**Background**

Sheet-metal shops that build cabinets, ducts and vehicle bodies weld panels too large to carry to a fixed machine. They need a hand-guided resistance spot welding gun that hangs from a spring balancer and is brought to the work by one operator. A cabinet with timer and power switching already stands 3 m from the station. We expect to sell 200 guns a year.

**Goals**

- Weld mild steel sheet, typically 1 + 1 mm, with 16 kVA at 50% duty.
- Press with 1.1 kN at the electrodes.
- Reach 356 mm in from a sheet's edge, with at least 100 mm clear between the arms when shut.
- Open at least 100 mm to pass flanges, with a selectable short opening of at most 60 mm for quick work.
- With the jaw shut, the front 250 mm enters an opening 250 mm high.
- Turn by hand about all three axes, stay where it is put, and lock about its long axis.
- Let each electrode wear 5 mm before anyone resets the gun.
- Open if control voltage is lost.

**Constraints**

- Hung mass at most 55 kg; balancer hook of 15 mm stock.
- At most 1,000 mm from the electrodes to where the supply lines leave the body.
- Supplies: 400 V single phase, 40 A; 24 V control; air at 6 bar; water at 3 bar, 5 litres a minute. All arrive through one plug.
- Workshop air with weld spatter, dust and dripping water.
- Electrode tapers to ISO 1089; safety to EN 62135-1.
- Works cost aim: €4,000 without cabinet and balancer.
- The maker is a small machine builder with its own assembly and welding. Local suppliers offer casting, machining, moulding, sheet work, forging, winding, grinding, extrusion and surface treatment.

**Design reasoning**

**What the tips and the hook ask for**

Two loads govern the gun: 1.1 kN at the tips, 356 mm out, and its own weight on the hook. A third demand is current. 16 kVA at the few volts a weld needs means about 4.6 kA.

I first try a straight-acting gun, with the cylinder in line with the upper electrode. The lower jaw takes 73 mm below the touch line. Above it come 40 mm of electrode, 100 mm of stroke and about 160 mm of cylinder, some 370 mm in all, and the opening is 250 mm. So the jaw is a scissor: two slim arms in front, the cylinder behind. Shut, the front of the arms is 211 mm high over the clamps.

The transformer could stay in the cabinet. But 3 m out and back in 300 mm² copper is 0.35 mΩ, and at 4.6 kA that loses 1.6 V. It goes into the gun, and thin mains cores run to the cabinet instead.

**Cylinder over transformer**

In line, the two would make the body too long: the transformer takes 177 mm behind the mounting plates, and 865 mm would become 1,042. I stack them. The cylinder lies 88 mm above the roll axis and the core just below it, with 1 mm between.

The jaw pivot sits 17 mm behind the front of the side plates, so the tips are 373 mm from it. The cylinder pushes a head on the upper arm, 163 mm above the pivot, through a 52 mm link. The tips need 1,100 × 373 / 163 = 2,520 N, which at 6 bar is a bore of 73 mm. I take 78 mm: 2,870 N, 468 N m at the pivot and 1.25 kN at the tips before friction. A 63 mm bore would give 0.82 kN, and one of 74 mm 1.13 kN, a margin that seal friction may take. A catalogue cylinder of 80 mm bore is about 95 mm square. Set on the core, its top would stand outside the 262 mm rear plate. So I make my own from 84 mm tube with screwed-in ends, and its top stays 1 mm inside that plate's edge.

Making it also lets me put the short opening inside. A second, floating piston moves 29 mm forward and stops the return of the first, which leaves 50 mm at the tips instead of 117. The jaw opens on 2 bar only, 920 N, so the floating piston holds with its 2,750 N.

The pivot carries √(2,870² + 1,254²) = 3.1 kN. Two bronze bushes 20 mm long on a hardened 16 mm pin see 4.9 MPa.

**Carrying 4.6 kA through a hinge**

The primary has 228 turns and the secondary two, so 400 V becomes 3.5 V. The core's middle leg is 41 × 118 mm. That gives 400 / (4.44 × 50 × 228 × 0.00484) = 1.63 T on the gross section, about 1.7 T in the steel itself. The secondary turns are milled copper with a water lane under a brazed lid. Cores and coils are bought, and the whole is potted.

A sliding contact at the pivot would burn in this dust, so a leaf shunt loops from the upper pad to the lever. The lower arm returns the current through its clamp and a 10 × 38 mm bus bar, at 12 A/mm². The lower jaw is earthed through the frame. The side plates would therefore short the secondary if the upper jaw touched them, so laminate insulates its pivot and the link's front pin. The two lower tie rods are sleeved: bare, they would form a shorted turn round the core's flux.

The cost aim settles the arms. Chromium copper conducts far better, but 36 mm brass bar is cheaper and machines fast. With a 21 mm water bore it leaves 671 mm², and 200 mm of that drops about 0.1 V at 4.6 kA. I accept this. At the clamp's front edge the 34 mm root sees 1,254 × 356 / 3,835 = 116 MPa.

Water enters each arm through an inner tube that ends 17 mm from the tip's face and returns round it. A brass block feeds the arms and the secondary in parallel.

**Hanging 45 kg so that one hand turns it**

A fixed yoke would let the gun pitch and yaw but not roll. A roll trunnion at the rear would put the whole weight on a long overhang. A ring round the body, near the centre of mass, does neither harm. It runs on a sealed thin-section bearing of 228.6 × 241.3 mm. A side bracket on the ring carries the pitch axis on two angular contact bearings, and a pipe hanger leads up to a bought ball-bearing swivel eye.

The hanger's cross run lies 600 mm from the pitch axis. The lower electrode holder's corner swings at 545 mm, so the arms pass under with about 40 mm to spare. The hook is 220 mm sideways from the eye: 441 N × 220 mm / 1,445 mm³ = 67 MPa in 26.9 × 4 mm pipe.

Roll: I estimate the centre of mass up to 20 mm below the axis, some 8 N m. A star knob presses a pad on the rear plate's rim with 900 N. At 131 mm radius and a friction of 0.3 that holds 35 N m. With the lock open, a sprung pad damps the motion. Pitch: the unbalance is 7 to 8 N m by estimate, and a squeezed rubber washer should hold 10. Slots in the bracket trim the balance lengthwise.

**Making 200 a year**

At this number I keep out of tools. A moulded housing at, say, €25,000 for the mould would add €125 to each gun in the first year. So tray, column and cover are laser-cut, folded 1.5 mm steel, welded or screwed. The folds ask for straight edges and a plain taper. Round pieces are turned from bar, tube or laser-cut discs, with seat and bore in one chucking where they must run true. Most blocks are sawn or milled from bar. The ring's bearing seat is ground after its lugs are welded on, since welding pulls it out of round. Screws, fittings, valves, bearings and switches are bought.

**Lines, assembly, service**

All lines leave through one rubber boot to a single plug. A screwed bar just inside the rear wall clamps the four electric cables, to keep a pull off the joints. The mains cores run unbroken into the resin.

The order is: inner plate, bearing and ring; then the side plates, before the rear plate covers their screws; then transformer, cylinder and its air hose; then the welded housing on its four tie rods; then lower jaw, shunt and upper jaw; last the other lines, cover and hanger. Tips sit in tapers. A holder pulls out by hand with its water tube once its clamp is loose. The cover comes off with four screws, and a hatch opens on the transformer's water elbows.

**Check against the brief**

- 16 kVA at 50% duty: to be tested by a heat run. Welds in 1 + 1 mm: to be tested.
- 1.1 kN: to be tested. The sum gives 1.25 kN: the cylinder's 2,870 N against the 2,520 needed leaves 350 N for friction in seals and joints.
- Reach 356 mm: met, 373 − 17 = 356 mm to the front of the side plates. Clear between the arms: met, 121 mm at the narrowest, about 110 mm with worn tips.
- Opening: met, 117 mm; the short one is met with new tips, 50 mm, but grows to about 60 mm with 5 mm worn off each, which leaves no margin. The floating piston must therefore travel more than 29 mm, with a longer tail rod and cover.
- Entry 250 mm: met, 211 mm.
- Turning about three axes: met by layout; the lines limit it to about one turn. Staying put in roll: missed while unlocked, as 2 N m of drag can't hold 8. Before release a spring must press the lock pad with the 900 N, and a hand lever lift it only while the gun is being turned. Still to be worked out are a spring that keeps its force as the pad wears, a lever that lifts 900 N by hand, and room for both at the lug. Holding pitch: to be tested, as the washer wears; two shims under its cap take that up. Holding yaw: to be tested, as only the swivel's friction resists the pull of the lines. Roll lock: to be tested, 35 N m against 8 by calculation.
- Wear of 5 mm a tip: to be tested. The piston has 10.2 mm left at touch, 23.3 mm at the tips. I allow 8.5 mm for spring and slip at the cylinder's full force, which leaves 7.4 mm each.
- Opening without control voltage: met while there is air, as the unpowered valve sends it to the opening side.
- Mass 55 kg: 45 kg by estimate, to be weighed.
- Length 1,000 mm: met, 865 mm. Hook of 15 mm: met, the eye is 19 mm clear.
- Supplies: 400 V, 24 V and 6 bar air met by design; water flow at 3 bar to be tested. 16,000 / 400 = 40 A takes the whole mains supply, so the draw in a weld is to be measured and the cabinet's timer set to stay within it. One plug: met.
- Spatter, dust and drips: to be tested. The roll and pitch bearings are sealed; column and grip drain.
- ISO 1089 tapers: cut at 1:10, to be tested with the standard's gauges. EN 62135-1: missed while nothing keeps the free hand out of the jaw; the rest is to be tested.
- €4,000: not costed. Brass arms, a folded housing and bought cores and coils serve it.

Three weak spots remain. The gun's weight hangs below the roll axis, so it swings back when unlocked. The arm's sharp shoulder at the clamp must get a radius in its corner, which the bevel of the clamp's bore, now 0.4 mm, must clear; then it needs a fatigue test, at the 1.25 kN that the 78 mm bore can give. And even the short opening admits a hand, so the user needs training, and a wire bow guards the trigger. Neither keeps the free hand out, so before release the gun needs a second handle with a button, and the jaw must close only while both hands press. The sheets then have to be clamped beforehand. Still to be worked out are a place where one hand can't span both buttons and the handle clears the hanger as the gun rolls, and a circuit that notices a tied-down button, for which the control cable has no core free. The model has neither the lock's spring and lever nor the second handle and its button.

design.py (build123d, millimetres) builds the pieces and their assembly, and ends with product, the parts list, where each made piece names the folder of its shop programs. Part 1 of 4:

FILE: design.py
"""Suspended scissor spot welding gun with built-in transformer: 16 kVA, 1.1 kN at the tips, 356 mm reach.

Gun frame: x along the arms toward the grip, zero at the swivel ring's front face; z up from the ring's axis.
A turned piece is a list of (place along the axis, diameter, chamfer) round its half section;
an outline is a list of (u, v, corner radius).
"""

from functools import cache
from math import asin, atan2, cos, degrees, hypot, pi, radians, sin, sqrt, tan
from typing import NamedTuple

from build123d import *


PX, NX, PY, NY, PZ, NZ = (1, 0, 0), (-1, 0, 0), (0, 1, 0), (0, -1, 0), (0, 0, 1), (0, 0, -1)
SIDES = (-1, 1)
PITCH = {3: 0.5, 4: 0.7, 5: 0.8, 6: 1, 8: 1.25, 10: 1.5, 12: 1.75}
CLEAR = {3: 3.4, 4: 4.5, 5: 5.5, 6: 6.6, 8: 9, 10: 11}
G18, G18_PITCH, G18_CORE = 9.73, 0.907, 8.8  # ISO 228 G1/8
POINT, LEAD_IN = 140, 0.4  # angle of the drills' points; chamfer at the mouth of a reamed hole


class Hole(NamedTuple):
    at: tuple
    way: tuple
    d: float
    depth: float
    blind: bool = False
    thread: tuple = ()  # size, pitch, length
    sink: tuple = ()  # counterbore: diameter, depth
    csk: float = 0
    reamed: bool = False
    floor: bool = False  # it ends on a flat shoulder
    point: float = POINT

    @property
    def mouth(self):
        """Diameter of the countersink or lead-in, if there is one."""
        return self.csk or (self.d + 2 * LEAD_IN if self.reamed and not self.sink else 0)


def tapped(at, way, size, length, through=False, pitch=None):
    pitch = pitch or PITCH[size]
    depth = length if through else round(length + 2 * pitch, 1)
    return Hole(at, way, round(size - pitch + 0.001, 1), depth, not through, (size, pitch, length))


def port(at, way, depth, blind=True):
    return Hole(at, way, G18_CORE, depth, blind, (G18, G18_PITCH, 7.5))


def polar(radius, angle):
    return radius * cos(radians(angle)), radius * sin(radians(angle))


def rectangle(u0, v0, u1, v1, radius=0):
    return [(u0, v0, radius), (u1, v0, radius), (u1, v1, radius), (u0, v1, radius)]


def mirrored(half):
    """An outline from its half on the side of +u."""
    return half + [(-u, *rest) for u, *rest in reversed(half)]


def relieved(start, end, d, pitch):
    """Half section of an outside thread from its free end to a shoulder, with its lead-in and relief."""
    way, root = (1 if end > start else -1), round(d - 1.5 * pitch, 1)
    return [(start, d, 0.8 * pitch), (end - way * 2 * pitch, d), (end - way * 2 * pitch, root), (end, root)]


def groove(start, end, d, root):
    return [(start, d), (start, root), (end, root), (end, d)]


# ---------------------------------------------------------------- swivel ring (roll axis)
RING_D, RING_BORE, RING_W = 266, 220, 20
RACE_BORE, RACE_D, RACE_W, RACE_X = 228.6, 241.3, 6.35, 10  # sealed thin-section bearing JA090XP0
RACE_END, RACE_SEAT, RACE_HUB = RACE_X + RACE_W, RACE_D - 0.02, RACE_BORE + 0.02
CLIP_D, CLIP_W = 244, 1.5
RING = [(0, RING_D, 0.8), (RING_W, RING_D, 0.8), (RING_W, RACE_SEAT, 0.5), *groove(RACE_END + CLIP_W + 0.1, RACE_END, RACE_SEAT, CLIP_D),
        (RACE_X, RACE_SEAT), (RACE_X, 237), (7, 237), (7, RING_BORE), (0, RING_BORE, 0.8)]
BRAKE_AT = polar(127, 57)
BRAKE_PAD_L, BRAKE_SCREW_L = 5, 5  # a sprung drag of 50 N, 2 N m, damps the roll while the lock is open
BRAKE_WIRE, BRAKE_SPRING_D, BRAKE_COILS, BRAKE_FREE, BRAKE_FITTED = 0.9, 4.7, 6, 12, 9.5
RING_HOLES = [Hole((0, *BRAKE_AT), PX, 5, RING_W, thread=(6, 1, 9))]
BRAKE_PAD = [(0, 0), (0, 4.9, 0.3), (BRAKE_PAD_L, 4.9, 0.3), (BRAKE_PAD_L, 0)]

DISC_X, PLATE_X, PLATE_END, PLATE_D = 12, 20.5, 29.5, 262  # faces of the inner plate and of the rear plate
PILOT_D, SHOULDER_D = 223, 233
INNER_PLATE = [(DISC_X, 0), (DISC_X, 221), (8, 221), (8, SHOULDER_D, 0.5), (RACE_X, SHOULDER_D), (RACE_X, RACE_HUB), (RACE_END - 0.2, RACE_HUB, 0.4),
               (RACE_END - 0.2, PILOT_D - 0.1), (PLATE_X, PILOT_D - 0.1, 0.5), (PLATE_X, 0)]
REAR_PLATE = [(PLATE_X, 0), (PLATE_X, PILOT_D), (RACE_END + 0.05, PILOT_D, 0.5), (RACE_END + 0.05, SHOULDER_D, 0.5), (PLATE_X, SHOULDER_D),
              (PLATE_X, PLATE_D, 0.5), (PLATE_END, PLATE_D, 1), (PLATE_END, 0)]
CYLINDER_Z, NOSE_D = 88, 30
CORE_Z, CORE_W, CORE_H = -21, 112, 132
TIE_Y, TIE_Z = 47, 57
TIES = [(y * TIE_Y, CORE_Z + z * TIE_Z) for y in SIDES for z in SIDES]
# The lower tie rods are sleeved and their nuts stand on insulating washers, so that no two rods make a shorted turn round the core's flux
LOWER_TIES = [(y, z) for y, z in TIES if z < CORE_Z]
TIE_L, TIE_IN_NUT, TIE_SLEEVE_L, TIE_INSULATOR_T, TIE_WASHER_T = 178, 6, 164, 1, 1.6
TIE_WASHER_X = DISC_X - TIE_INSULATOR_T
TIE_SEATS = [(TIE_WASHER_X - TIE_WASHER_T if p in LOWER_TIES else DISC_X, *p) for p in TIES]
RIM_BOLTS = [(y * 84, z * 54) for y in SIDES for z in SIDES]
FACE_SCREWS = [(y * 48, CORE_Z + 39) for y in SIDES]
WATER_WAYS = [(43, 60), (43, 71)]  # the arms' water tubes pass on the far side
PAD_WINDOW = rectangle(-24, CORE_Z - 47, 24, CORE_Z + 47, 7)
CLOCK_PIN = (0, -27)  # from the cylinder's axis
# The roll lock stands on the ring's far lower rim. 1.5 N m on its knob presses the pad on the rear plate with 900 N, which holds 35 N m
LOCK_ANGLE, LOCK_X, LOCK_BAR, LOCK_LUG_X = -45, (PLATE_X + PLATE_END) / 2, 20, (3, 37)
LOCK_PAD_D, LOCK_PAD_L, LOCK_TURN = 8, 7, 180
LOCK_DEPTH = (RING_D - PLATE_D) / 2 + LOCK_BAR - LOCK_PAD_L  # of the knob's stud in the lug
LOCK_PAD = [(0, 0), (0, LOCK_PAD_D, 0.3), (LOCK_PAD_L, LOCK_PAD_D, 0.3), (LOCK_PAD_L, 0)]
LOCK_HOLES = [Hole((LOCK_X, 0, RING_D / 2), PZ, LOCK_PAD_D + 0.2, LOCK_PAD_L - 1, blind=True), tapped((LOCK_X, 0, RING_D / 2 + LOCK_BAR), NZ, 8, LOCK_BAR, through=True)]

# ---------------------------------------------------------------- side plates and lower jaw
CHEEK_Y, CHEEK_T, CHEEK_EDGE = 28, 8, 1
CHEEK_OUT = CHEEK_Y + CHEEK_T
CHEEK_FRONT, CHEEK_REAR, CHEEK_TOP, CHEEK_NOTCH, CHEEK_LOW = -126, DISC_X + 2, 92, -98, -162
CHEEK = [(CHEEK_FRONT, CHEEK_LOW, 3), (-6, CHEEK_LOW, 3), (-6, CHEEK_NOTCH, 2), (CHEEK_REAR, CHEEK_NOTCH), (CHEEK_REAR, CHEEK_TOP), (CHEEK_FRONT, -1, 2)]
CHEEK_MID, AXIS_HEIGHT = CHEEK_Y + CHEEK_T / 2, -CHEEK_LOW
CHEEK_SEATS = [rectangle(y * CHEEK_MID - 4.1, CHEEK_NOTCH - 4.1, y * CHEEK_MID + 4.1, CHEEK_TOP + 4.1, 3.5) for y in SIDES]
CHEEK_SCREWS = (-88, -62, -10, 48, 72)
ELBOW_REACH, TUBE_SLOT, TUBE_HOLE = 12, 14, 12
PIVOT_X, PIVOT_Z, PIVOT_D = -109, -74, 16
LOWER_Z, CLAMP_BOLT_X, CLAMP_BOLT_Z = -125, (-114, -63), 24
POSTS = [(-15, -135), (-30, -153)]
CLAMP_FIT = 8.4  # ISO 273 fine: the bolts bear before a slipping clamp has cost about 2 mm at the tips
CHEEK_HOLES = [Hole((PIVOT_X, -CHEEK_T / 2, PIVOT_Z), PY, PIVOT_D, CHEEK_T, reamed=True),
               *[Hole((x, -CHEEK_T / 2, LOWER_Z + z * CLAMP_BOLT_Z), PY, CLAMP_FIT, CHEEK_T) for x in CLAMP_BOLT_X for z in SIDES],
               *[Hole((x, -CHEEK_T / 2, z), PY, CLEAR[5], CHEEK_T) for x, z in POSTS],
               *[tapped((CHEEK_REAR, 0, z), NX, 5, 11) for z in CHEEK_SCREWS]]
DISC_T, PLATE_T = PLATE_X - DISC_X, PLATE_END - PLATE_X
INNER_PLATE_HOLES = [Hole((DISC_X, 0, CYLINDER_Z), PX, NOSE_D + 0.4, DISC_T),
                     *[Hole((DISC_X, *p), PX, CLEAR[6], DISC_T) for p in TIES],
                     *[Hole((DISC_X, *p), PX, CLEAR[8], DISC_T, csk=18) for p in RIM_BOLTS + FACE_SCREWS],
                     *[Hole((DISC_X, *p), PX, 8, DISC_T) for p in WATER_WAYS],
                     *[Hole((PLATE_X, y * CHEEK_MID, z), NX, CLEAR[5], DISC_T, csk=11.3) for y in SIDES for z in CHEEK_SCREWS]]
REAR_PLATE_HOLES = [Hole((PLATE_X, 0, CYLINDER_Z), PX, NOSE_D + 0.06, PLATE_T, reamed=True),
                    Hole((PLATE_END, CLOCK_PIN[0], CYLINDER_Z + CLOCK_PIN[1]), NX, 5.5, PLATE_T),
                    *[Hole((PLATE_END, *p), NX, CLEAR[6], PLATE_T) for p in TIES],
                    *[Hole((PLATE_END, *p), NX, CLEAR[8], PLATE_T) for p in RIM_BOLTS + FACE_SCREWS],
                    *[Hole((PLATE_END, *p), NX, 8, PLATE_T) for p in WATER_WAYS]]
POST = [(0, 0), (0, 12, 0.5), (2 * CHEEK_Y, 12, 0.5), (2 * CHEEK_Y, 0)]
POST_HOLES = [tapped((0, 0, 0), PX, 5, 10), tapped((2 * CHEEK_Y, 0, 0), NX, 5, 10)]
PIN_L = 2 * CHEEK_OUT + 0.8  # the caps seat on the pin, so their bolts can't pinch the lever
PIVOT_PIN = [(0, 0), (0, PIVOT_D - 0.02, 0.8), (PIN_L, PIVOT_D - 0.02, 0.8), (PIN_L, 0)]
PIVOT_PIN_HOLES = [tapped((0, 0, 0), PX, 8, 14), tapped((PIN_L, 0, 0), NX, 8, 14)]
CAP_T = 4
PIVOT_CAP = [(0, 8.5), (0, 30, 0.3), (CAP_T + 1.5, 30, 0.8), (CAP_T + 1.5, 23), (CAP_T, 23), (CAP_T, 8.5)]

ARM_D, ROOT_D, HOLDER_D, SLEEVE_D = 36, 34, 25, 40
CLAMP_L, CLAMP_UP, CLAMP_DOWN, SLIT = 74, 32, 33, 2  # lower arm clamp, from the arm's shoulder and axis
BUS_SCREW_X, JOINT_Y = -77, 10  # every current joint has two M8 screws, 20 apart; in the soft copper pads they are tightened to 10 N m, 6 kN
ARM_CLAMP_HOLES = [Hole((0, 0, 0), PX, ROOT_D, CLAMP_L, reamed=True),
                   *[tapped((x - CHEEK_FRONT, y * CHEEK_Y, CLAMP_BOLT_Z), (0, -y, 0), 8, 14) for x in CLAMP_BOLT_X for y in SIDES],
                   *[Hole((x - CHEEK_FRONT, -CHEEK_Y, -CLAMP_BOLT_Z), PY, CLAMP_FIT, 2 * CHEEK_Y) for x in CLAMP_BOLT_X],
                   *[tapped((BUS_SCREW_X - CHEEK_FRONT, y * JOINT_Y, CLAMP_UP), NZ, 8, 12) for y in SIDES]]

# ---------------------------------------------------------------- upper jaw, about its pivot and with its arm level
TILT, OPENING = 16, 18  # the arm's slope when open; the jaw's travel
UPPER_Z = 119
LEVER_T, LEVER_W, LEVER_TOP, LEVER_EYE = 25, 50, 150, 16
HEEL_END, HEEL_LOW, HEEL_TOP, HEEL_R = 30, 95, 112, 10.5  # the weld force presses the arm's tail down on this heel, which makes its seat 42.5 long
HEAD_W, HEAD_FOOT, HEAD_PIN, HEAD_BOLT = 24, UPPER_Z + 16.5, (-8, 163), (-1, 142)
HEAD_FRONT, HEAD_SCREWS, HEAD_SEAT = -54, (-45, -28), 18
HEAD_DOWEL, HEAD_DOWEL_D, HEAD_DOWEL_IN = sum(HEAD_SCREWS) / 2, 6, 7  # it passes the cylinder's thrust to the arm
SHUNT_Z, SHUNT_T, SHUNT_W = 73, 12.5, 38
LINER_D, BUSH_D, BUSH_L = 22, 19, 20
LEVER_HOLES = [Hole((0, -LEVER_W / 2, 0), PY, LINER_D, LEVER_W, reamed=True),
               Hole((HEAD_BOLT[0], -LEVER_W / 2, HEAD_BOLT[1]), PY, CLEAR[6], LEVER_W),
               Hole((-LEVER_T / 2, 0, UPPER_Z), PX, ARM_D + 0.04, LEVER_T / 2 + HEEL_END, reamed=True),
               *[Hole((-LEVER_T / 2, y * JOINT_Y, SHUNT_Z), PX, CLEAR[8], LEVER_T, sink=(14.5, 10)) for y in SIDES]]
HEAD_BACK, HEAD_CHIN = -LEVER_T / 2 - 1.5, LEVER_TOP + 1.3
HEAD = [(HEAD_FRONT, HEAD_FOOT), (HEAD_BACK, HEAD_FOOT), (HEAD_BACK, HEAD_CHIN, 3.2), (3, HEAD_CHIN, 3), (3, 174, 10.5), (-22, 174, 20), (HEAD_FRONT, 155, 4)]
LINK_BUSH_D = 14
HEAD_HOLES = [Hole((HEAD_PIN[0], -HEAD_W / 2, HEAD_PIN[1]), PY, LINK_BUSH_D, HEAD_W, reamed=True),
              Hole((HEAD_DOWEL, 0, HEAD_FOOT), PZ, HEAD_DOWEL_D + 0.02, 10.5, blind=True, reamed=True),
              *[Hole((x, 0, 174), NZ, CLEAR[6], 174 - HEAD_FOOT, sink=(11, 174 - HEAD_FOOT - HEAD_SEAT)) for x in HEAD_SCREWS]]
LINER_FLANGE = CHEEK_Y - LEVER_W / 2 - 0.15
PIVOT_LINER = [(-LINER_FLANGE, PIVOT_D + 0.5), (-LINER_FLANGE, 30, 0.3), (0, 30), (0, LINER_D + 0.06), (BUSH_L + 2, LINER_D + 0.06, 0.5),
               (BUSH_L + 2, BUSH_D, 0.3), (2, BUSH_D), (2, PIVOT_D + 0.5)]
PIVOT_BORE = PIVOT_D + 0.08  # closes by 0.05 as the bush is pressed in
PIVOT_BUSH = [(0, PIVOT_BORE, 0.3), (0, BUSH_D + 0.06, 0.4), (BUSH_L, BUSH_D + 0.06, 0.4), (BUSH_L, PIVOT_BORE, 0.3)]
LINK_L, LINK_W, LINK_H, LINK_GAP, LINK_PIN_D = 52, 48, 20, 26.4, 10
LINK_WEB, LINK_PIN_L = (13, 35), 45
LINK_FORK = rectangle(-LINK_GAP / 2, -LINK_H, LINK_GAP / 2, LINK_H)
LINK = rectangle(-10.5, -LINK_H / 2, LINK_L + 10.5, LINK_H / 2, 7.5)
LINK_SET_Y = 18.5
LINK_HOLES = [*[Hole((x, -LINK_W / 2, 0), PY, LINK_PIN_D + fit, LINK_W, reamed=True) for x, fit in ((0, -0.03), (LINK_L, 0.02))],
              *[tapped((LINK_L, y * LINK_SET_Y, LINK_H / 2), NZ, 4, LINK_H / 2 - 3, through=True) for y in SIDES]]
LINK_BORE = LINK_PIN_D + 0.14  # closes by 0.07 as the liner is pressed in
LINK_LINER = [(-1, LINK_BORE, 0.3), (-1, 20), (0, 20), (0, LINK_BUSH_D + 0.06), (11.5, LINK_BUSH_D + 0.06, 0.4), (11.5, LINK_BORE)]
ROD_D = 16
ROD_BLOCK_W, ROD_BLOCK = 25, rectangle(-9, -11, 12, 13, 3)
ROD_BLOCK_HOLES = [Hole((-9, 0, 0), PX, ROD_D, 21, reamed=True), Hole((0, -ROD_BLOCK_W / 2, 0), PY, LINK_PIN_D + 0.05, ROD_BLOCK_W, reamed=True),
                   tapped((7, 0, 13), NZ, 4, 6, through=True)]
NUT_PLATE_T = 8
NUT_PLATE = rectangle(-SHUNT_W / 2, -10, SHUNT_W / 2, 10, 2)
NUT_PLATE_HOLES = [tapped((x * JOINT_Y, 0, NUT_PLATE_T), NZ, 8, NUT_PLATE_T, through=True) for x in SIDES]


def swung(point, tilt):
    """A point of the upper jaw in the gun's frame, with the arm at that slope."""
    c, s = polar(1, tilt)
    return PIVOT_X + point[0] * c + point[1] * s, PIVOT_Z - point[0] * s + point[1] * c


def rod_pin_x(tilt):
    x, z = swung(HEAD_PIN, tilt)
    return x + sqrt(LINK_L**2 - (CYLINDER_Z - z) ** 2)


LINK_AT, ROD_PIN_X = swung(HEAD_PIN, TILT), rod_pin_x(TILT)
LINK_SLOPE = degrees(asin((CYLINDER_Z - LINK_AT[1]) / LINK_L))
STROKE = ROD_PIN_X - rod_pin_x(TILT - OPENING)

# ---------------------------------------------------------------- arms, holders and electrodes; an arm is drawn from its front end
TIP_X, TIP_Z, TIP_FACE = -482, -72, 6
LOWER_FRONT, UPPER_FRONT, UPPER_REAR = -385, -277, HEEL_END
LOWER_L, UPPER_L = CHEEK_FRONT + CLAMP_L - LOWER_FRONT, UPPER_REAR - UPPER_FRONT
SOCKET_L, ARM_BORE, ARM_WAY, ARM_DRILLED = 60, 21, 8.2, 96  # water ways
SEAT_D, SEAT_L, SEAT_DEPTH = 8.7, 12, 30  # the inner tube's seat, behind the rear port
ARM_SLIT, BAND_W = (1.5, 34), 23
LOWER_PORT, UPPER_PORT, PORT_SEAT = -144 - LOWER_FRONT, -62 - UPPER_FRONT, 16
ARM_FLAT = HEAD_FRONT - 1 - UPPER_FRONT
ARM_SEAT = rectangle(ARM_FLAT, -ARM_D / 2, -LEVER_T / 2 - 1 - UPPER_FRONT, ARM_D / 2)


def arm_section(length, rear):
    return [(SOCKET_L, 0), (SOCKET_L, HOLDER_D + 0.04), (0, HOLDER_D + 0.04, 1), (0, ARM_D, 0.8), *rear, (length, 0)]


def arm_holes(length, port_x):
    sunk = ARM_D / 2 - PORT_SEAT
    return [Hole((0, 0, 0), PX, ARM_BORE, length - ARM_DRILLED - 3, blind=True, point=118), port((length, 0, 0), NX, 10),
            Hole((port_x, ARM_D / 2, 0), NY, G18_CORE, ARM_D / 2 - 1, True, (G18, G18_PITCH, 7.5 + sunk), (17, sunk)),
            Hole((length, 0, 0), NX, ARM_WAY, ARM_DRILLED, blind=True), Hole((length, 0, 0), NX, SEAT_D, SEAT_DEPTH, reamed=True, floor=True)]


LOWER_ARM = arm_section(LOWER_L, [(LOWER_L - CLAMP_L, ARM_D, 0.5), (LOWER_L - CLAMP_L, ROOT_D - 0.03), (LOWER_L, ROOT_D - 0.03, 1)])
UPPER_ARM = arm_section(UPPER_L, [(UPPER_L, ARM_D, 1)])
LOWER_ARM_HOLES = arm_holes(LOWER_L, LOWER_PORT)
UPPER_ARM_HOLES = [*arm_holes(UPPER_L, UPPER_PORT), *[Hole((x - UPPER_FRONT, 0, HEAD_FOOT - UPPER_Z), NZ, 5, 10.1, True, (6, 1, 8.5)) for x in HEAD_SCREWS],
                   Hole((HEAD_DOWEL - UPPER_FRONT, 0, HEAD_FOOT - UPPER_Z), NZ, HEAD_DOWEL_D - 0.03, HEAD_DOWEL_IN + 1, blind=True, reamed=True)]
SLEEVE_BORE, LOWER_SLEEVE_L, UPPER_SLEEVE_L, SLEEVE_HOLE = 36.2, 231, 214, 18
SLEEVE_NOTCH = rectangle(ARM_FLAT - BAND_W - 1, -HEAD_W / 2 - 0.5, UPPER_SLEEVE_L + 6, HEAD_W / 2 + 0.5, 2.2)

HOLDER_BORE, TAPER_D, TAPER_L = 11, 12, 13  # electrode seats: taper 1:10, ISO 1089
LOWER_LEG, UPPER_LEG, UPPER_LEAN, TIP_L = 21, 30, 20, 40
TIP_LEAN = OPENING - TILT  # the upper tip stands plumb when the jaw is shut
CRANK = UPPER_LEAN - TIP_LEAN
TIP_SHUT = polar(hypot(TIP_X - PIVOT_X, TIP_Z - PIVOT_Z), degrees(atan2(TIP_Z - PIVOT_Z, TIP_X - PIVOT_X)) - TIP_LEAN)
CRANK_AT = TIP_SHUT[0] + TIP_L * sin(radians(TIP_LEAN)), TIP_SHUT[1] + TIP_L * cos(radians(TIP_LEAN))
UPPER_ELBOW = CRANK_AT[0] + (UPPER_Z - CRANK_AT[1]) * tan(radians(UPPER_LEAN))
SHANK_L = round((UPPER_Z - CRANK_AT[1]) / cos(radians(UPPER_LEAN)) - UPPER_LEG, 1)
LOWER_MITRE, UPPER_MITRE = 45, 45 - UPPER_LEAN / 2
LOWER_HOLDER_L, UPPER_HOLDER_L = LOWER_FRONT + SOCKET_L - TIP_X, round(UPPER_FRONT + SOCKET_L - UPPER_ELBOW, 1)
HOLDER_SEAL = 9  # from the holder's rear end
MITRE_STOCK = -HOLDER_D / 2 - 1


def holder_section(length):
    seal = length - HOLDER_SEAL
    return [(MITRE_STOCK, HOLDER_BORE), (MITRE_STOCK, HOLDER_D), *groove(seal - 1.7, seal + 1.7, HOLDER_D, 21), (length, HOLDER_D, 1), (length, HOLDER_BORE)]


def leg_section(length):
    return [(MITRE_STOCK, 10.5), (MITRE_STOCK, HOLDER_D), (length, HOLDER_D, 1.5), (length, TAPER_D), (length - 15, 10.5)]


def taper(mouth, d, length):
    """Half section of a taper 1:10 to ISO 1089 that enters by length into a seat which is d across at its mouth."""
    return [(mouth - length, 0), (mouth - length, d - length / 10 + 0.04), (mouth + 2, d + 0.24)]


ELECTRODE_GRADE = "CuCrZr, ISO 5182 A2/2"
ELECTRODE_D, ELECTRODE_L, ELECTRODE_BORE = 14, TIP_Z - LOWER_Z - LOWER_LEG, 7
LOWER_ELECTRODE = [*taper(0, TAPER_D, TAPER_L), (2, ELECTRODE_D), (ELECTRODE_L - 3, ELECTRODE_D), (ELECTRODE_L, TIP_FACE), (ELECTRODE_L, 0)]
LOWER_ELECTRODE_HOLES = [Hole((-TAPER_L, 0, 0), PX, ELECTRODE_BORE, TAPER_L + ELECTRODE_L - 12, blind=True)]
SHANK_AF, SHANK_OVER, TIP_D = 17, 8, 13
TIP_MOUTH, TIP_TAPER_D, TIP_TAPER_L = 4, 10, 9  # the tip's seat in the shank, from the crank's corner
TIP_FLOOR = TIP_MOUTH - TIP_TAPER_L - 2
CRANKED = Pos(SHANK_L, 0, 0) * Rot(0, -CRANK, 0)
ELECTRODE_SHANK = [*taper(0, TAPER_D, TAPER_L), (2, 15), (3.4, SHANK_AF + 2.8), (SHANK_L + SHANK_OVER, SHANK_AF + 2.8), (SHANK_L + SHANK_OVER, 0)]
SHANK_HOLES = [Hole((-TAPER_L, 0, 0), PX, ELECTRODE_BORE, TAPER_L + SHANK_L - 5, blind=True)]
TIP_SOCKET = [(TIP_FLOOR, TIP_TAPER_D - 1), (TIP_MOUTH - 10, TIP_TAPER_D - 1), (TIP_MOUTH, TIP_TAPER_D), (TIP_MOUTH, 2 * SHANK_AF)]
ELECTRODE_TIP = [*taper(TIP_MOUTH, TIP_TAPER_D, TIP_TAPER_L), (TIP_MOUTH + 2, TIP_D), (TIP_L - 2.5, TIP_D), (TIP_L, TIP_FACE), (TIP_L, 0)]
TIP_HOLES = [Hole((TIP_MOUTH - TIP_TAPER_L, 0, 0), PX, 6, TIP_L - 12 - TIP_MOUTH + TIP_TAPER_L, blind=True)]
# Each inner tube is soldered into its holder and comes out with it; its tail slides in an O-ring. It ends 17 from the tip's face
DIP_D, DIP_WALL, DIP_R, DIP_EDGE, DIP_TAIL, DIP_GAP = 5, 0.5, 10, 0.3, 13, 17
DIP_SHORT = 18  # the upper one ends before the crank, and a PTFE tube goes on into the tip
LOWER_DIP = (LOWER_FRONT + LOWER_L - TIP_X - DIP_TAIL, LOWER_LEG + ELECTRODE_L - DIP_GAP, 90)  # along the arm, along the leg, bend
UPPER_DIP = (UPPER_REAR - UPPER_ELBOW - DIP_TAIL, UPPER_LEG + SHANK_L - DIP_SHORT, 90 - UPPER_LEAN)
TIP_TUBE = [(-DIP_SHORT - 10, 0), (2 - DIP_SHORT, 0, 20), (*polar(-3.7, CRANK), 16), polar(TIP_L - DIP_GAP, CRANK)]
CARRIER_W, CARRIER_T = 7.5, 1.2
SEAT_BORE, SEAT_SEAL = DIP_D + 0.2, 9
TUBE_SEAT = [(0, 7.8), (0, SEAT_D + 0.05, 0.25), (SEAT_L, SEAT_D + 0.05, 0.25), (SEAT_L, SEAT_BORE), *groove(SEAT_SEAL + 0.75, SEAT_SEAL - 0.75, SEAT_BORE, DIP_D + 1.6), (5, SEAT_BORE)]

# ---------------------------------------------------------------- air cylinder
BARREL_D, BORE, BARREL_L, END_THREAD = 84, 78, 124, 80
HEAD_L, CAP_L, PISTON_L, RETRACT = 17, 3, 15.5, 29  # the piston can go 10 past the touch of new tips, which leaves 7 of wear for each
BARREL_X = PLATE_END + HEAD_L
CAP_X = BARREL_X + BARREL_L
SPIGOT_L, SEAL_AT, SEAL_ROOT, PISTON_ROOT = 16, 12.5, 73.2, 72.7  # the end seals are squeezed 20%, the sliding ones 12%
SEAL_LEAD = 1.5  # a cone of this length and 0.5 a side leads an O-ring in
BARREL_MOUTH = [(0, END_THREAD), (6.5, END_THREAD), (6.5, END_THREAD + 0.4), (8.5, END_THREAD + 0.4), (8.5, BORE + 1), (8.5 + SEAL_LEAD, BORE)]
BARREL = [(0, BARREL_D), (BARREL_L, BARREL_D, 0.3), *[(BARREL_L - x, d) for x, d in BARREL_MOUTH], *BARREL_MOUTH[::-1]]


def end_spigot(face, way):
    """The thread and sealing land of a cylinder end, from its flange inward."""
    return [(face + way * x, *rest) for x, *rest in [*relieved(7, 0, END_THREAD, 1)[:0:-1], (7, END_THREAD), (8, BORE - 0.1), *groove(SEAL_AT - 2, SEAL_AT + 2, BORE - 0.1, SEAL_ROOT), (SPIGOT_L, BORE - 0.1, 0.5)]]


NOSE_END, ROD_BUSH_D, ROD_BUSH_L, ROD_SEAL, WIPER = 2 - PLATE_END, 20, 25, -17, -24
HEAD_END = HEAD_L + SPIGOT_L
CYLINDER_HEAD = [*relieved(NOSE_END, NOSE_END + 13.5, NOSE_D, 1.5), (NOSE_END + 13.5, NOSE_D), (0, NOSE_D), (0, BARREL_D, 0.3), (HEAD_L, BARREL_D),
                 *end_spigot(HEAD_L, 1), (HEAD_END, ROD_BUSH_D, 0.5), (HEAD_END - ROD_BUSH_L, ROD_BUSH_D), (HEAD_END - ROD_BUSH_L, 16.3),
                 *groove(ROD_SEAL + 1.7, ROD_SEAL - 1.7, 16.3, 20.2), *groove(WIPER + 1.5, WIPER - 1.5, 16.3, 21), (NOSE_END, 16.3)]
HOSE_ANGLE, HOSE_R, HOSE_D, HOSE_BORE, HEAD_PORT_X = 218, 51, 14, 8, HEAD_L / 2
HOSE_Y, HOSE_Z = polar(HOSE_R, HOSE_ANGLE)[0], CYLINDER_Z + polar(HOSE_R, HOSE_ANGLE)[1]
HOSE_RUNS = [(PLATE_END + HEAD_PORT_X + 8, 99), (115, 192)]
HOSE_CLAMPS = [(HOSE_RUNS[0][1] - 8, 35), (HOSE_RUNS[1][0] + 10, 35), (HOSE_RUNS[1][1] - 6, -90)]  # x and turn; the third is inside the housing with its screw head up
BARB_D, PUSH_ON_BARB_D = 8.7, 10  # the self-gripping front hose holds on the elbow's deep barbs without a clamp
HEAD_HOLES_AIR = [Hole((HEAD_PORT_X, *polar(BARREL_D / 2, HOSE_ANGLE)), (0, *polar(-1, HOSE_ANGLE)), G18_CORE, 19, True, (G18, G18_PITCH, 8.5), (16, 1)),
                  Hole((HEAD_END, *polar(25, HOSE_ANGLE)), NX, 6, HEAD_END - HEAD_PORT_X, blind=True),
                  Hole((0, *CLOCK_PIN), PX, 4.97, 8, blind=True, reamed=True)]
ROD_BORE = ROD_D + 0.04  # closes by 0.03 as the bush is pressed in; the rod's chrome takes 0.03
ROD_BUSH = [(0, ROD_BORE, 0.3), (0, ROD_BUSH_D + 0.05, 0.5), (ROD_BUSH_L, ROD_BUSH_D + 0.05, 0.5), (ROD_BUSH_L, ROD_BORE, 0.3)]
GLAND_L, GLAND_SLOT = 12, (5, 3)  # four slots in its face take a tubular pin socket of 38, which goes over the rod; 80 N m
GLAND_NUT = [(0, NOSE_D), (0, 38.5, 1), (GLAND_L, 38.5, 0.3), (GLAND_L, NOSE_D)]
BOSS_D, BOSS_END, STOP_X, TAIL_D, TAIL_SEAL, RETRACT_PORT = 66, 9.5, 19.5, 16, 13.5, 26
CYLINDER_CAP = [(-SPIGOT_L + 1, TAIL_D), (-SPIGOT_L + 1, 63), (-SPIGOT_L, 63), *end_spigot(0, -1)[::-1], (0, BARREL_D, 0.3), (CAP_L, BARREL_D, 0.8), (CAP_L, BOSS_D), (BOSS_END, BOSS_D, 0.5),
                *relieved(STOP_X, BOSS_END, NOSE_D, 1.5)[::-1], (STOP_X, TAIL_D, 0.5), *groove(TAIL_SEAL + 1.7, TAIL_SEAL - 1.7, TAIL_D, 20.2)]
CAP_HOLES = [port((BOSS_END, 0, RETRACT_PORT), NX, BOSS_END + SPIGOT_L, blind=False),
             *[Hole((BOSS_END, y * RETRACT_PORT, 0), NX, 5, 6, blind=True) for y in SIDES]]  # for a pin spanner
PISTON_WEB, PISTON_SEAL, BAND_AT, BAND = 7.5, 4, 8, (75, 5.6)  # wear band: bore, width
PISTON = [(0, 12.05, 0.3), (0, BORE - 0.4, 0.5), *groove(PISTON_SEAL - 2, PISTON_SEAL + 2, BORE - 0.4, PISTON_ROOT), *groove(BAND_AT, BAND_AT + BAND[1] + 0.1, BORE - 0.4, BAND[0]),
          (PISTON_L, BORE - 0.4, 0.5), (PISTON_L, 60), (PISTON_L - 0.8, 60), (PISTON_L - 0.8, 28), (PISTON_WEB, 28), (PISTON_WEB, 12.05)]
STOP_PISTON_X = CAP_X - SPIGOT_L  # its rear face; the two pistons face each other with their nuts
PISTON_X = STOP_PISTON_X - 2 * PISTON_L
ROD_L, STUD_L, STUD_SEAT = round(PISTON_X - ROD_PIN_X, 2), 14, 4.5


def piston_stud(shoulder, way):
    """M12 x 1.5 stud beyond a shoulder, with a plain seat for the piston."""
    return [(shoulder + way * x, *rest) for x, *rest in [(0, 12), (STUD_SEAT, 12), *relieved(STUD_L, STUD_SEAT, 12, 1.5)[::-1]]]


PISTON_ROD = [(-13, 0), (-13, ROD_D - 2), (-13 + 2 * SEAL_LEAD, ROD_D - 0.07), (ROD_L, ROD_D - 0.07, 0.5), *piston_stud(ROD_L, 1), (ROD_L + STUD_L, 0)]
ROD_SINK = 14  # breaks the cross hole's edges all round, as they pass the rod seal
ROD_HOLES = [Hole((0, -ROD_D / 2, 0), PY, LINK_PIN_D + 0.05, ROD_D, csk=ROD_SINK, reamed=True), Hole((0, ROD_D / 2, 0), NY, LINK_PIN_D, 2, csk=ROD_SINK)]
TAIL_L = SPIGOT_L + STOP_X + RETRACT
TAIL_END = TAIL_L + 10
TAIL_SPIGOT_D, TAIL_SPIGOT_END = 12.8, TAIL_L + 1  # centres the stop washer
TAIL_ROD = [(-STUD_L, 0), *piston_stud(0, -1)[::-1], (0, TAIL_D - 0.06, 0.3), (TAIL_L - SEAL_LEAD, TAIL_D - 0.06), (TAIL_L, TAIL_D - 1), (TAIL_L, TAIL_SPIGOT_D),
            (TAIL_SPIGOT_END, TAIL_SPIGOT_D), *relieved(TAIL_END, TAIL_SPIGOT_END, 12, 1.5)[::-1], (TAIL_END, 0)]
TAIL_HOLES = [Hole((-STUD_L, 0, 0), PX, 5.5, 44, blind=True), Hole((TAIL_END, 0, 0), NX, 6, 50, blind=True)]  # air to the room between the pistons
TAIL_COVER_L = 58
TAIL_COVER = [(0, 36, 0.3), (TAIL_COVER_L, 36, 1.5), (TAIL_COVER_L, 0), (50, 0), (50, 27), (14, 27), (14, 30.6), (11, 30.6), (11, NOSE_D), (3, NOSE_D), (3, 31), (SEAL_LEAD, 31), (0, 32)]
TAIL_COVER_HOLES = [Hole((TAIL_COVER_L, 0, 0), NX, G18_CORE, 8, thread=(G18, G18_PITCH, 8))]

# ---------------------------------------------------------------- transformer, from the middle of the core's front face
CORE_X, CORE_L, CORE_R = 56, 118, 8  # 1.7 T at 400 V 50 Hz
FRAME_L = CORE_X - PLATE_END
WINDOW_Y, WINDOW_Z = 35.5, (20.5, 45.5)
CORE_OUTLINE, RIB_ROOT = (rectangle(-CORE_W / 2, -CORE_H / 2, CORE_W / 2, CORE_H / 2, radius) for radius in (CORE_R, CORE_R + 1.5))
RIB_PITCH, RIB_GAP = 4, 1.2
RESIN_Y, RESIN_Z, RESIN_FRONT, RESIN_END = 38, 47, -42, CORE_L + 33
RESIN = rectangle(-RESIN_Y, -RESIN_Z, RESIN_Y, RESIN_Z, 7)
RESIN_NOSE = rectangle(-23.7, 0.3 - RESIN_Z, 23.7, RESIN_Z - 0.3, 7)  # pilot in the plates' window
FRAME_HOLES = [*[Hole((0, y * TIE_Y, z * TIE_Z), NX, CLEAR[6], FRAME_L) for y in SIDES for z in SIDES], *[tapped((-FRAME_L, y, z - CORE_Z), PX, 8, 15) for y, z in FACE_SCREWS]]
# The barriers stand 2 past the copper all round, and the resin is cast right through: from the mains winding it is 4.5 round a barrier to the secondary,
# and 2.5 through resin and liner to the core. The stack is 69 thick in a window of 71.
COIL_T, BARRIER_T, BARRIER_OVER, TURN_T, LID_T, TURN_Y = 12.5, 0.5, 2, 12, 2, 7
BARRIER_IN, BARRIER_OUT = WINDOW_Z[0] + BARRIER_T, WINDOW_Z[1] - BARRIER_T
COIL_IN, COIL_OUT, COIL_GAP = BARRIER_IN + BARRIER_OVER, BARRIER_OUT - BARRIER_OVER, 3
COIL_END = COIL_GAP + COIL_OUT - COIL_IN


def round_core(end, z, radius):
    return rectangle(-end, -z, CORE_L + end, z, radius)


COIL, COIL_EYE = round_core(COIL_END, COIL_OUT, COIL_END), round_core(COIL_GAP, COIL_IN, 3.2)
BARRIER, BARRIER_EYE = round_core(COIL_END + BARRIER_OVER, BARRIER_OUT, COIL_END + BARRIER_OVER), round_core(COIL_GAP - BARRIER_OVER, BARRIER_IN, 1)
SLOT_LINER = rectangle(0, -WINDOW_Y, CORE_L, WINDOW_Y)
PAD_Y = TURN_Y + TURN_T + LID_T
OUTER_COIL_Y = PAD_Y + BARRIER_T
STACK_Y = OUTER_COIL_Y + COIL_T + BARRIER_T
LEAD_END, LEAD_H, LEAD_W, LEAD_Y = RESIN_END - 2.5, 4, 4, (1, COIL_T - 5)
MAINS_X, MAINS_Y, MAINS_D = RESIN_END - 5, OUTER_COIL_Y + LEAD_Y[1] + LEAD_W / 2, 5  # the supply cores are soldered to the outer leads and cast in
THERMOSTAT_X, THERMOSTAT_D = CORE_L + 13, 10
TURN_END, TURN_REAR, TAB_END, EAR_END, EAR_Z, PORT_EAR = RESIN_END + 1, CORE_L + COIL_END, -FRAME_L - 6, -37, 11, 16
TURN = [(TAB_END, COIL_OUT), (TAB_END, COIL_IN), (CORE_L + COIL_GAP, COIL_IN, 3.2), (CORE_L + COIL_GAP, -COIL_IN, 3.2), (-COIL_GAP, -COIL_IN, 3.2), (-COIL_GAP, EAR_Z, 3),
        (EAR_END, EAR_Z, 1), (EAR_END, -EAR_Z, 1), (-COIL_END, -EAR_Z, 3.2), (-COIL_END, -COIL_OUT, COIL_END), (TURN_REAR, -COIL_OUT, COIL_END),
        (TURN_REAR, -PORT_EAR, 3.2), (TURN_END, -PORT_EAR, 2), (TURN_END, PORT_EAR, 2), (TURN_REAR, PORT_EAR, 3.2), (TURN_REAR, COIL_OUT, COIL_END)]
TURN_PORT, LANE_W, LANE_DEPTH = 9, 4, 7
INNER_R, OUTER_R, INNER_Z, OUTER_Z = COIL_GAP + 5.5, COIL_END - 5.5, COIL_IN + 5.5, COIL_OUT - 5.5
LANE = [(CORE_L + OUTER_R, TURN_PORT), (CORE_L + OUTER_R, OUTER_Z, OUTER_R), (-26, OUTER_Z, 4), (-26, INNER_Z, 4), (CORE_L + INNER_R, INNER_Z, INNER_R),
        (CORE_L + INNER_R, -INNER_Z, INNER_R), (-INNER_R, -INNER_Z, INNER_R), (-INNER_R, 5, 4), (-OUTER_R, 5, 4), (-OUTER_R, -OUTER_Z, OUTER_R),
        (CORE_L + OUTER_R, -OUTER_Z, OUTER_R), (CORE_L + OUTER_R, -TURN_PORT)]
BRIDGE = rectangle(EAR_END, -EAR_Z, -COIL_END - 3, EAR_Z, 1)
BRIDGE_PINS, BRIDGE_PIN_D = [(EAR_END + 5.5, z * 6) for z in SIDES], 3  # they line up turns, lids and bridge in the furnace


def pin_holes(thickness):
    return [Hole((*p, thickness), NZ, BRIDGE_PIN_D + 0.3, thickness) for p in BRIDGE_PINS]


TURN_HOLES = [*pin_holes(TURN_T), *[Hole((TURN_END, z * TURN_PORT, TURN_T / 2), NX, 7, TURN_END - CORE_L - OUTER_R - 0.2, True, (8, 1, 8), point=118) for z in SIDES]]
PAD_LOW = EAR_Z + 4
UPPER_PAD, LOWER_PAD = (-18 - CORE_X, 24), (3 - CORE_X, 29)  # face, height of the screws
PAD_NOTCH = rectangle(-PAD_Y - 10, PAD_LOW - 12, -TURN_Y, COIL_OUT + 12)
SHUNT_X, SHUNT_LOW, SHUNT_END, LEAVES, LEAF_GAP = CORE_X + UPPER_PAD[0], -30, 11, 25, 0.08
# A laminate plate hangs from the upper pad between the shunt's loop and the other pole
SHIELD_T, SHIELD_TOP, SHIELD_GRIP = 3, UPPER_PAD[1] - SHUNT_END, 12
SHIELD, SHIELD_SCREWS = rectangle(-25, -47, 25, SHIELD_TOP - 0.2, 3), [(y * 12, SHIELD_TOP - SHIELD_GRIP / 2) for y in SIDES]
SHIELD_HOLES = [Hole((UPPER_PAD[0], *p), PX, CLEAR[3], SHIELD_T, csk=6.9) for p in SHIELD_SCREWS]
PAD_FOOT, PAD_BACK = SHIELD_TOP - SHIELD_GRIP, RESIN_FRONT - 2
SHIELD_SEAT, PAD_STEP = (rectangle(-PAD_Y - 10, PAD_FOOT - 10, PAD_Y + 10, z) for z in (SHIELD_TOP, PAD_LOW))
UPPER_PAD_HOLES = [*[tapped((UPPER_PAD[0], y * JOINT_Y, UPPER_PAD[1]), PX, 8, 20) for y in SIDES], *[tapped((UPPER_PAD[0] + SHIELD_T, *p), PX, 3, 8.5) for p in SHIELD_SCREWS]]
LOWER_PAD_HOLES = [tapped((LOWER_PAD[0], y * JOINT_Y, LOWER_PAD[1]), PX, 8, 15.5) for y in SIDES]
COIL_LINK_W = 6
COIL_LINK = rectangle(0, 0, COIL_LINK_W, OUTER_COIL_Y + LEAD_W)
BUS_T, BUS_W, BUS_R, BUS_FRONT = 10, 38, 13, -88
BUS_X, BUS_Z, BUS_TOP = CORE_X + LOWER_PAD[0], LOWER_Z + CLAMP_UP, CORE_Z - PAD_LOW
BUS_HOLES = [*[Hole((BUS_X, y * JOINT_Y, CORE_Z - LOWER_PAD[1]), NX, CLEAR[8], BUS_T) for y in SIDES],
             *[Hole((BUS_SCREW_X, y * JOINT_Y, BUS_Z), PZ, CLEAR[8], BUS_T) for y in SIDES]]

# ---------------------------------------------------------------- grip housing, in the gun's frame
BOX_X, BOX_END, BOX_W, BOX_END_W = CORE_X + CORE_L, 337, 56, 33  # half widths
BOX_TOP, TOP_W, TOP_END_W, BEVEL = 132, 40, 28, 3  # the bevel drops 3 for 1
SHEET, BEND_R, BULKHEAD_T, WALL_T = 1.5, 1.5, 6, 2
COVER_LOW, TRAY_Z, TRAY_TOP, BOX_LOW = 62, 34, 74, CORE_Z - CORE_H / 2
TRAY_X, TRAY_END, FLOOR_Z = BOX_X + BULKHEAD_T, BOX_END - WALL_T, TRAY_Z + SHEET
BOX_TAPER = degrees(atan2(BOX_W - BOX_END_W, BOX_END - BOX_X))
INSET = 1.55  # the tray lies this far inside the cover's outer face


def box_half(x, inset=0.0):
    return BOX_W + (BOX_END_W - BOX_W) * (x - BOX_X) / (BOX_END - BOX_X) - inset / cos(radians(BOX_TAPER))


def box_section(x, low, inset=0.0, radius=0):
    top = TOP_W + (TOP_END_W - TOP_W) * (x - BOX_X) / (BOX_END - BOX_X) - 0.75 * inset
    side = box_half(x, inset)
    return mirrored([(side, low), (side, BOX_TOP - inset - BEVEL * (side - top), radius), (top, BOX_TOP - inset, radius)])


def on_wall(x, z, side, inset=0.0):
    """A point on the housing's tapered side, and the way into it."""
    way = (-sin(radians(BOX_TAPER)), -side * cos(radians(BOX_TAPER)), 0)
    return (x + way[0] * inset, side * box_half(x) + way[1] * inset, z), way


COVER_SCREWS = [(x, 68, side) for x in (187, 327) for side in SIDES]
RATING_PLATE, RATING_T = rectangle(182, -30, 232, 30, 2), 0.8
RIVETS = [(x, y * 26) for x in (186, 228) for y in SIDES]
COVER_STUD = (220, -17)  # its earth stud lies under the rating plate
COVER_HOLES = [*[Hole(*on_wall(*p), CLEAR[3], SHEET) for p in COVER_SCREWS], *[Hole((*p, BOX_TOP), NZ, 2.1, SHEET) for p in RIVETS], Hole((*COVER_STUD, BOX_TOP), NZ, 5, SHEET)]
COLLAR_Z, COLLAR_D, COLLAR_L = 79, 48, 36
GLAND_X, GLAND_T = 357, 12
GLAND_WAYS = [(-7, -13, 8), (7, -13, 8), (0, 13, 8), (-5, -2, MAINS_D), (14, -2, MAINS_D), (5, -2, 5), (-14, -2.5, 6)]  # water in and out, air, L1, L2, PE, control
# Cord anchorage, against the rear wall: its bar is screwed down tight and pinches each of the four cables by 0.5
SADDLE_T, SADDLE_Y, SADDLE_SCREW_Y, CABLE_BAR_T = 12, 27, 21, 8
SADDLE_X, SADDLE_MID = TRAY_END - SADDLE_T, TRAY_END - SADDLE_T / 2
SADDLE, SADDLE_WINDOW = rectangle(-SADDLE_Y, FLOOR_Z, SADDLE_Y, COLLAR_Z), rectangle(-15, 50, 15, 69, 5)
SADDLE_WAYS = [Hole((SADDLE_X, y, COLLAR_Z + z), PX, d, SADDLE_T) for y, z, d in GLAND_WAYS[3:]]
SADDLE_HOLES = [tapped((SADDLE_MID, y * SADDLE_SCREW_Y, z), way, 4, 13.5) for z, way in ((COLLAR_Z, NZ), (FLOOR_Z, PZ)) for y in SIDES]
CABLE_BAR_HOLES = [Hole((SADDLE_MID, y * SADDLE_SCREW_Y, COLLAR_Z + CABLE_BAR_T), NZ, CLEAR[4], CABLE_BAR_T) for y in SIDES]
COLUMN_END, COLUMN_CORNER, COLUMN_W, COLUMN_SCREW = 227, 198, 36, (188, 19)
# A hatch in the column's back opens on the transformer's water elbows; column and grip drain at the bottom
HATCH, HATCH_OPENING, HATCH_SCREWS = rectangle(-33, -54, 33, 20, 3), rectangle(-22, -48, 22, 14, 5), [(y * 28, -17) for y in SIDES]
HATCH_HOLES = [Hole((COLUMN_END + SHEET, *p), NX, CLEAR[3], SHEET) for p in HATCH_SCREWS]
COLUMN_HOLES = [Hole(*on_wall(*COLUMN_SCREW, -1, INSET), CLEAR[4], SHEET), *[Hole((COLUMN_END, *p), NX, 4.2, SHEET) for p in HATCH_SCREWS]]
DRAIN_D, GRIP_DRAIN_X = 5, 285
COLUMN_DRAINS = [Hole((205, y * 25, 0), PZ, DRAIN_D, SHEET) for y in SIDES]
BULKHEAD, REAR_WALL = box_section(TRAY_X, BOX_LOW - SHEET, INSET + 0.05, 2), box_section(BOX_END, TRAY_Z, INSET + 0.05, 2)
BULKHEAD_WINDOW = rectangle(-RESIN_Y - 0.5, CORE_Z - RESIN_Z - 0.5, RESIN_Y + 0.5, CORE_Z + RESIN_Z + 0.5, 6)
BULKHEAD_CUTS = [(0, CYLINDER_Z, BOSS_D + 0.6), (HOSE_Y, HOSE_Z, HOSE_D + 1)]
BULKHEAD_HOLES = [*[tapped((TRAY_X, *p), NX, 6, BULKHEAD_T, through=True) for p in TIES], *[Hole((TRAY_X, *p), NX, 8, BULKHEAD_T) for p in WATER_WAYS]]
VALVE_X, VALVE_Z, VALVE_SCREW_Y = 263, (107, 129), 12

VALVE_SCREWS = [(y * VALVE_SCREW_Y, sum(VALVE_Z) / 2) for y in SIDES]
REAR_WALL_CUTS = [(0, COLLAR_Z, COLLAR_D + 0.2), *[(*p, CLEAR[4]) for p in VALVE_SCREWS]]
BLOCK_X, BLOCK_L, BLOCK_W, BLOCK_H, GALLERY_Y = 258, 26, 45, 25, TURN_Y + TURN_T / 2  # water distributor
BLOCK_SCREWS = (6, 20)
DISTRIBUTOR_HOLES = [*[port((0, y * GALLERY_Y, BLOCK_H / 2), PX, BLOCK_L, blind=False) for y in SIDES],
                     *[port((BLOCK_L, y * GALLERY_Y, BLOCK_H / 2), NX, BLOCK_L, blind=False) for y in SIDES],
                     *[port((BLOCK_L / 2, y * GALLERY_Y, BLOCK_H), NZ, BLOCK_H / 2) for y in SIDES],
                     *[Hole((x, 0, BLOCK_H), NZ, CLEAR[3], BLOCK_H) for x in BLOCK_SCREWS]]
STRIP_AT, STRIP_SCREW, EARTHS = (250, -30.5), 16, [(272, 30), (300, -25)]  # earth studs: supply, cover
STRIP_SCREWS = [(STRIP_AT[0] + x * STRIP_SCREW, STRIP_AT[1]) for x in SIDES]
SWITCHES = [(293, 49, 1), (311, 49, 1)]
# The first opening widens at the bulkhead, where the upper tie rods' ends stand out
TRAY_OPENINGS = [[(TRAY_X - 10, -51), (185, -51), (200, -45), (224, -33, 6), (224, 33, 6), (200, 45), (185, 51), (TRAY_X - 10, 51)], rectangle(296, -11, 322, 11, 4)]
TRAY_HOLES = [*[Hole(*on_wall(*p, INSET), 4.2, SHEET) for p in COVER_SCREWS], *[Hole(*on_wall(*p, INSET), 6.3, SHEET) for p in SWITCHES],
              *[Hole((BLOCK_X + x, 0, TRAY_Z), PZ, 4.2, SHEET) for x in BLOCK_SCREWS], *[Hole((SADDLE_MID, y * SADDLE_SCREW_Y, TRAY_Z), PZ, CLEAR[4], SHEET) for y in SIDES],
              *[Hole((*p, TRAY_Z), PZ, CLEAR[3], SHEET) for p in STRIP_SCREWS], *[Hole((*p, TRAY_Z), PZ, 5, SHEET) for p in EARTHS]]
GRIP_W, GRIP_T, GRIP_WALL, GRIP_R, GRIP_LEAN, GRIP_X = 45, 30, 2, 4, 15, 298
FOOT_Z, FOOT_W, FOOT_H, FOOT_END = -60, 40, 20, 315
GRIP_L = (TRAY_Z - FOOT_Z) / cos(radians(GRIP_LEAN))
TRIGGER_Z, GRIP_SCREW = -34, (6, 2)
GRIP_HOLES = [Hole((-GRIP_W / 2, 0, TRIGGER_Z), PX, 16, GRIP_WALL), Hole((GRIP_SCREW[0], -GRIP_T / 2, GRIP_SCREW[1]), PY, CLEAR[4], GRIP_WALL)]
GUARD_D, GUARD_R, GUARD_LEGS, GUARD_BEND, GUARD_AT, GUARD_SLOPE = 3, 4.5, (34, 28), 170, (264, -77), 126
BOOT_X, BOOT_D, BOOT_RUN, BOOT_R, BOOT_TAIL, BOOT_DROOP = 340, 54, 92, 80, 80, 30
BOOT_CUFF, BOOT_RIB, BOOT_RIBS, BOOT_CLAMP_X, BOOT_SEAM = 62, 12, 15, 362, 40

# ---------------------------------------------------------------- bracket and hanger (pitch axis)
PITCH_X, MOUNT_Y, MOUNT_T, MOUNT_L, LUG_H = 33, -173, 20, 84, 42
LUG = mirrored([(LUG_H / 2, MOUNT_Y), (LUG_H / 2, -140, 10), (LUG_H / 2 + 8, -132), (LUG_H / 2 + 8, -RING_BORE / 2)])  # it flares into the ring's rim
BRACKET_L, BRACKET_H, BRACKET_T, BRACKET_R, BRACKET_TIP = 104, 104, 5, 5, -160
BRACKET_Y = MOUNT_Y - MOUNT_T - BRACKET_T
MOUNT_H, MOUNT_EDGE, TRIM_Z = BRACKET_H - 2 * BRACKET_T - 1, 3.5, 34
MOUNT = rectangle(0, -MOUNT_H / 2, MOUNT_L, MOUNT_H / 2)
BRACKET_FLANGE = [(0, BRACKET_Y), (BRACKET_L, BRACKET_Y), (BRACKET_L, -184), (73, -167, 6), (67, BRACKET_TIP), (35, BRACKET_TIP), (30, -167, 6), (0, -184)]
MOUNT_SLOTS = [rectangle(24, z * TRIM_Z - 5.5, 66, z * TRIM_Z + 5.5, 5.4) for z in SIDES]
BRACKET_SLOTS = [rectangle(16, z * TRIM_Z - 5.5, 88, z * TRIM_Z + 5.5, 5.4) for z in SIDES]
NUT_BAR_D, NUT_BAR_L, NUT_BAR_FLAT = 25, 90, 10.5
NUT_BAR = [(-NUT_BAR_L / 2, 0), (-NUT_BAR_L / 2, NUT_BAR_D, 2), (NUT_BAR_L / 2, NUT_BAR_D, 2), (NUT_BAR_L / 2, 0)]
NUT_BAR_HOLES = [tapped((x * TRIM_Z, 0, NUT_BAR_FLAT), NZ, 10, NUT_BAR_FLAT + NUT_BAR_D / 2, through=True) for x in SIDES]
STUB_PAD_W, STUB_PAD_H, STUB_PAD_T, STUB_PAD_WAIST, STUB_PAD_WEB, STUB_PAD_SEAT, STUB_D = 58, 94, 23, 21, 19, 12, 25
STUB_PAD = rectangle(-STUB_PAD_W / 2, -STUB_PAD_H / 2, STUB_PAD_W / 2, STUB_PAD_H / 2, 1.5)
STUB_PAD_STEP = rectangle(-STUB_PAD_W / 2 - 12, -STUB_PAD_WAIST, STUB_PAD_W / 2 + 12, STUB_PAD_WAIST)
STUB_PAD_SLOTS = [rectangle(-17, z * TRIM_Z - 5.5, 17, z * TRIM_Z + 5.5, 5.4) for z in SIDES]
STUB_PAD_SINKS = [rectangle(-20, z * TRIM_Z - 8.5, 20, z * TRIM_Z + 8.5, 8.4) for z in SIDES]
STUB_PAD_HOLES = [Hole((0, 0, 0), PZ, STUB_D, STUB_PAD_WEB, sink=(31, 4), reamed=True)]
HANGER_Y, HANGER_SLOPE, EYE_D, EYE_W, EYE_TAIL, EYE_NECK = -245, 13, 58, 28, 56, 15.5
BAR_D, BAR_WALL = 26.9, 4  # 3/4 inch heavy pipe
BEARING_D, BEARING_W, EYE_LIP = 47, 12, 2  # sealed 7005 angular contact bearings, back to back
SPACER_L = BRACKET_Y - STUB_PAD_WEB - HANGER_Y - EYE_W / 2 + 1
STUB_L = STUB_PAD_WEB + SPACER_L + 2 * BEARING_W + EYE_LIP + 2
STUB = [(0.3, 0), (0.3, 30, 0.5), (4, 30), (4, STUB_D + 0.04), (STUB_PAD_WEB - 1, STUB_D + 0.04), (STUB_PAD_WEB, STUB_D), (STUB_L, STUB_D, 0.6), (STUB_L, 0)]
STUB_HOLES = [tapped((STUB_L, 0, 0), NX, 10, 22)]
STUB_SPACER = [(0, STUB_D + 0.1, 0.3), (0, 36, 0.3), (SPACER_L - 4, 36), (SPACER_L - 1.5, 31), (SPACER_L, 31), (SPACER_L, STUB_D + 0.1, 0.3)]
# The friction washer is squeezed 22% and holds 10 N m or more against 8 of unbalance; as it wears, a shim is taken from under the cap
FRICTION_T, FRICTION_GAP, SHIM_T, SHIMS = 2, 1.55, 0.2, 2
EYE_CAP_X, EYE_CAP_D, EYE_CAP_SEAT = 1 + FRICTION_GAP, 54, 8
EYE_CAP = [(3, CLEAR[10]), (3, STUB_D + 0.1), (SHIMS * SHIM_T, STUB_D + 0.1, 0.3), (SHIMS * SHIM_T, 31, 0.3), (EYE_CAP_X, 31), (EYE_CAP_X, EYE_CAP_D, 0.3), (EYE_CAP_X + 4, EYE_CAP_D, 1),
           (EYE_CAP_X + 4, 29), (18, 29, 1.5), (18, 17, 0.5), (EYE_CAP_SEAT, 17), (EYE_CAP_SEAT, CLEAR[10])]
FRICTION_WASHER = (EYE_CAP_D, 44)
EYE_EDGE = 2
EYE_HOLES, EYE_GROOVE = [Hole((0, 0, EYE_W / 2), NZ, BEARING_D - 0.02, EYE_W, reamed=True)], (49.5, EYE_LIP + 0.1)  # groove for a DIN 472 circlip
BAR_L, BAR_R, HOOK_Y, HOOK_BLOCK = 600, 100, -25, 30
HOOK_HOLES = [Hole((0, -HOOK_BLOCK / 2, 0), PY, 3, HOOK_BLOCK / 2, blind=True),  # vents the pipe as it is welded
              tapped((-HOOK_BLOCK / 2, 0, 0), PX, 12, HOOK_BLOCK, through=True)]


# ================================================================ sketches and features
def outline(points, plane=Plane.XY):
    with BuildSketch(plane) as sketch:
        Polygon(*[p[:2] for p in points], align=None)
        for u, v, *radius in points:
            if radius and radius[0]:
                fillet(sketch.vertices().sort_by_distance((u, v, 0))[0], radius[0])
    return sketch.sketch
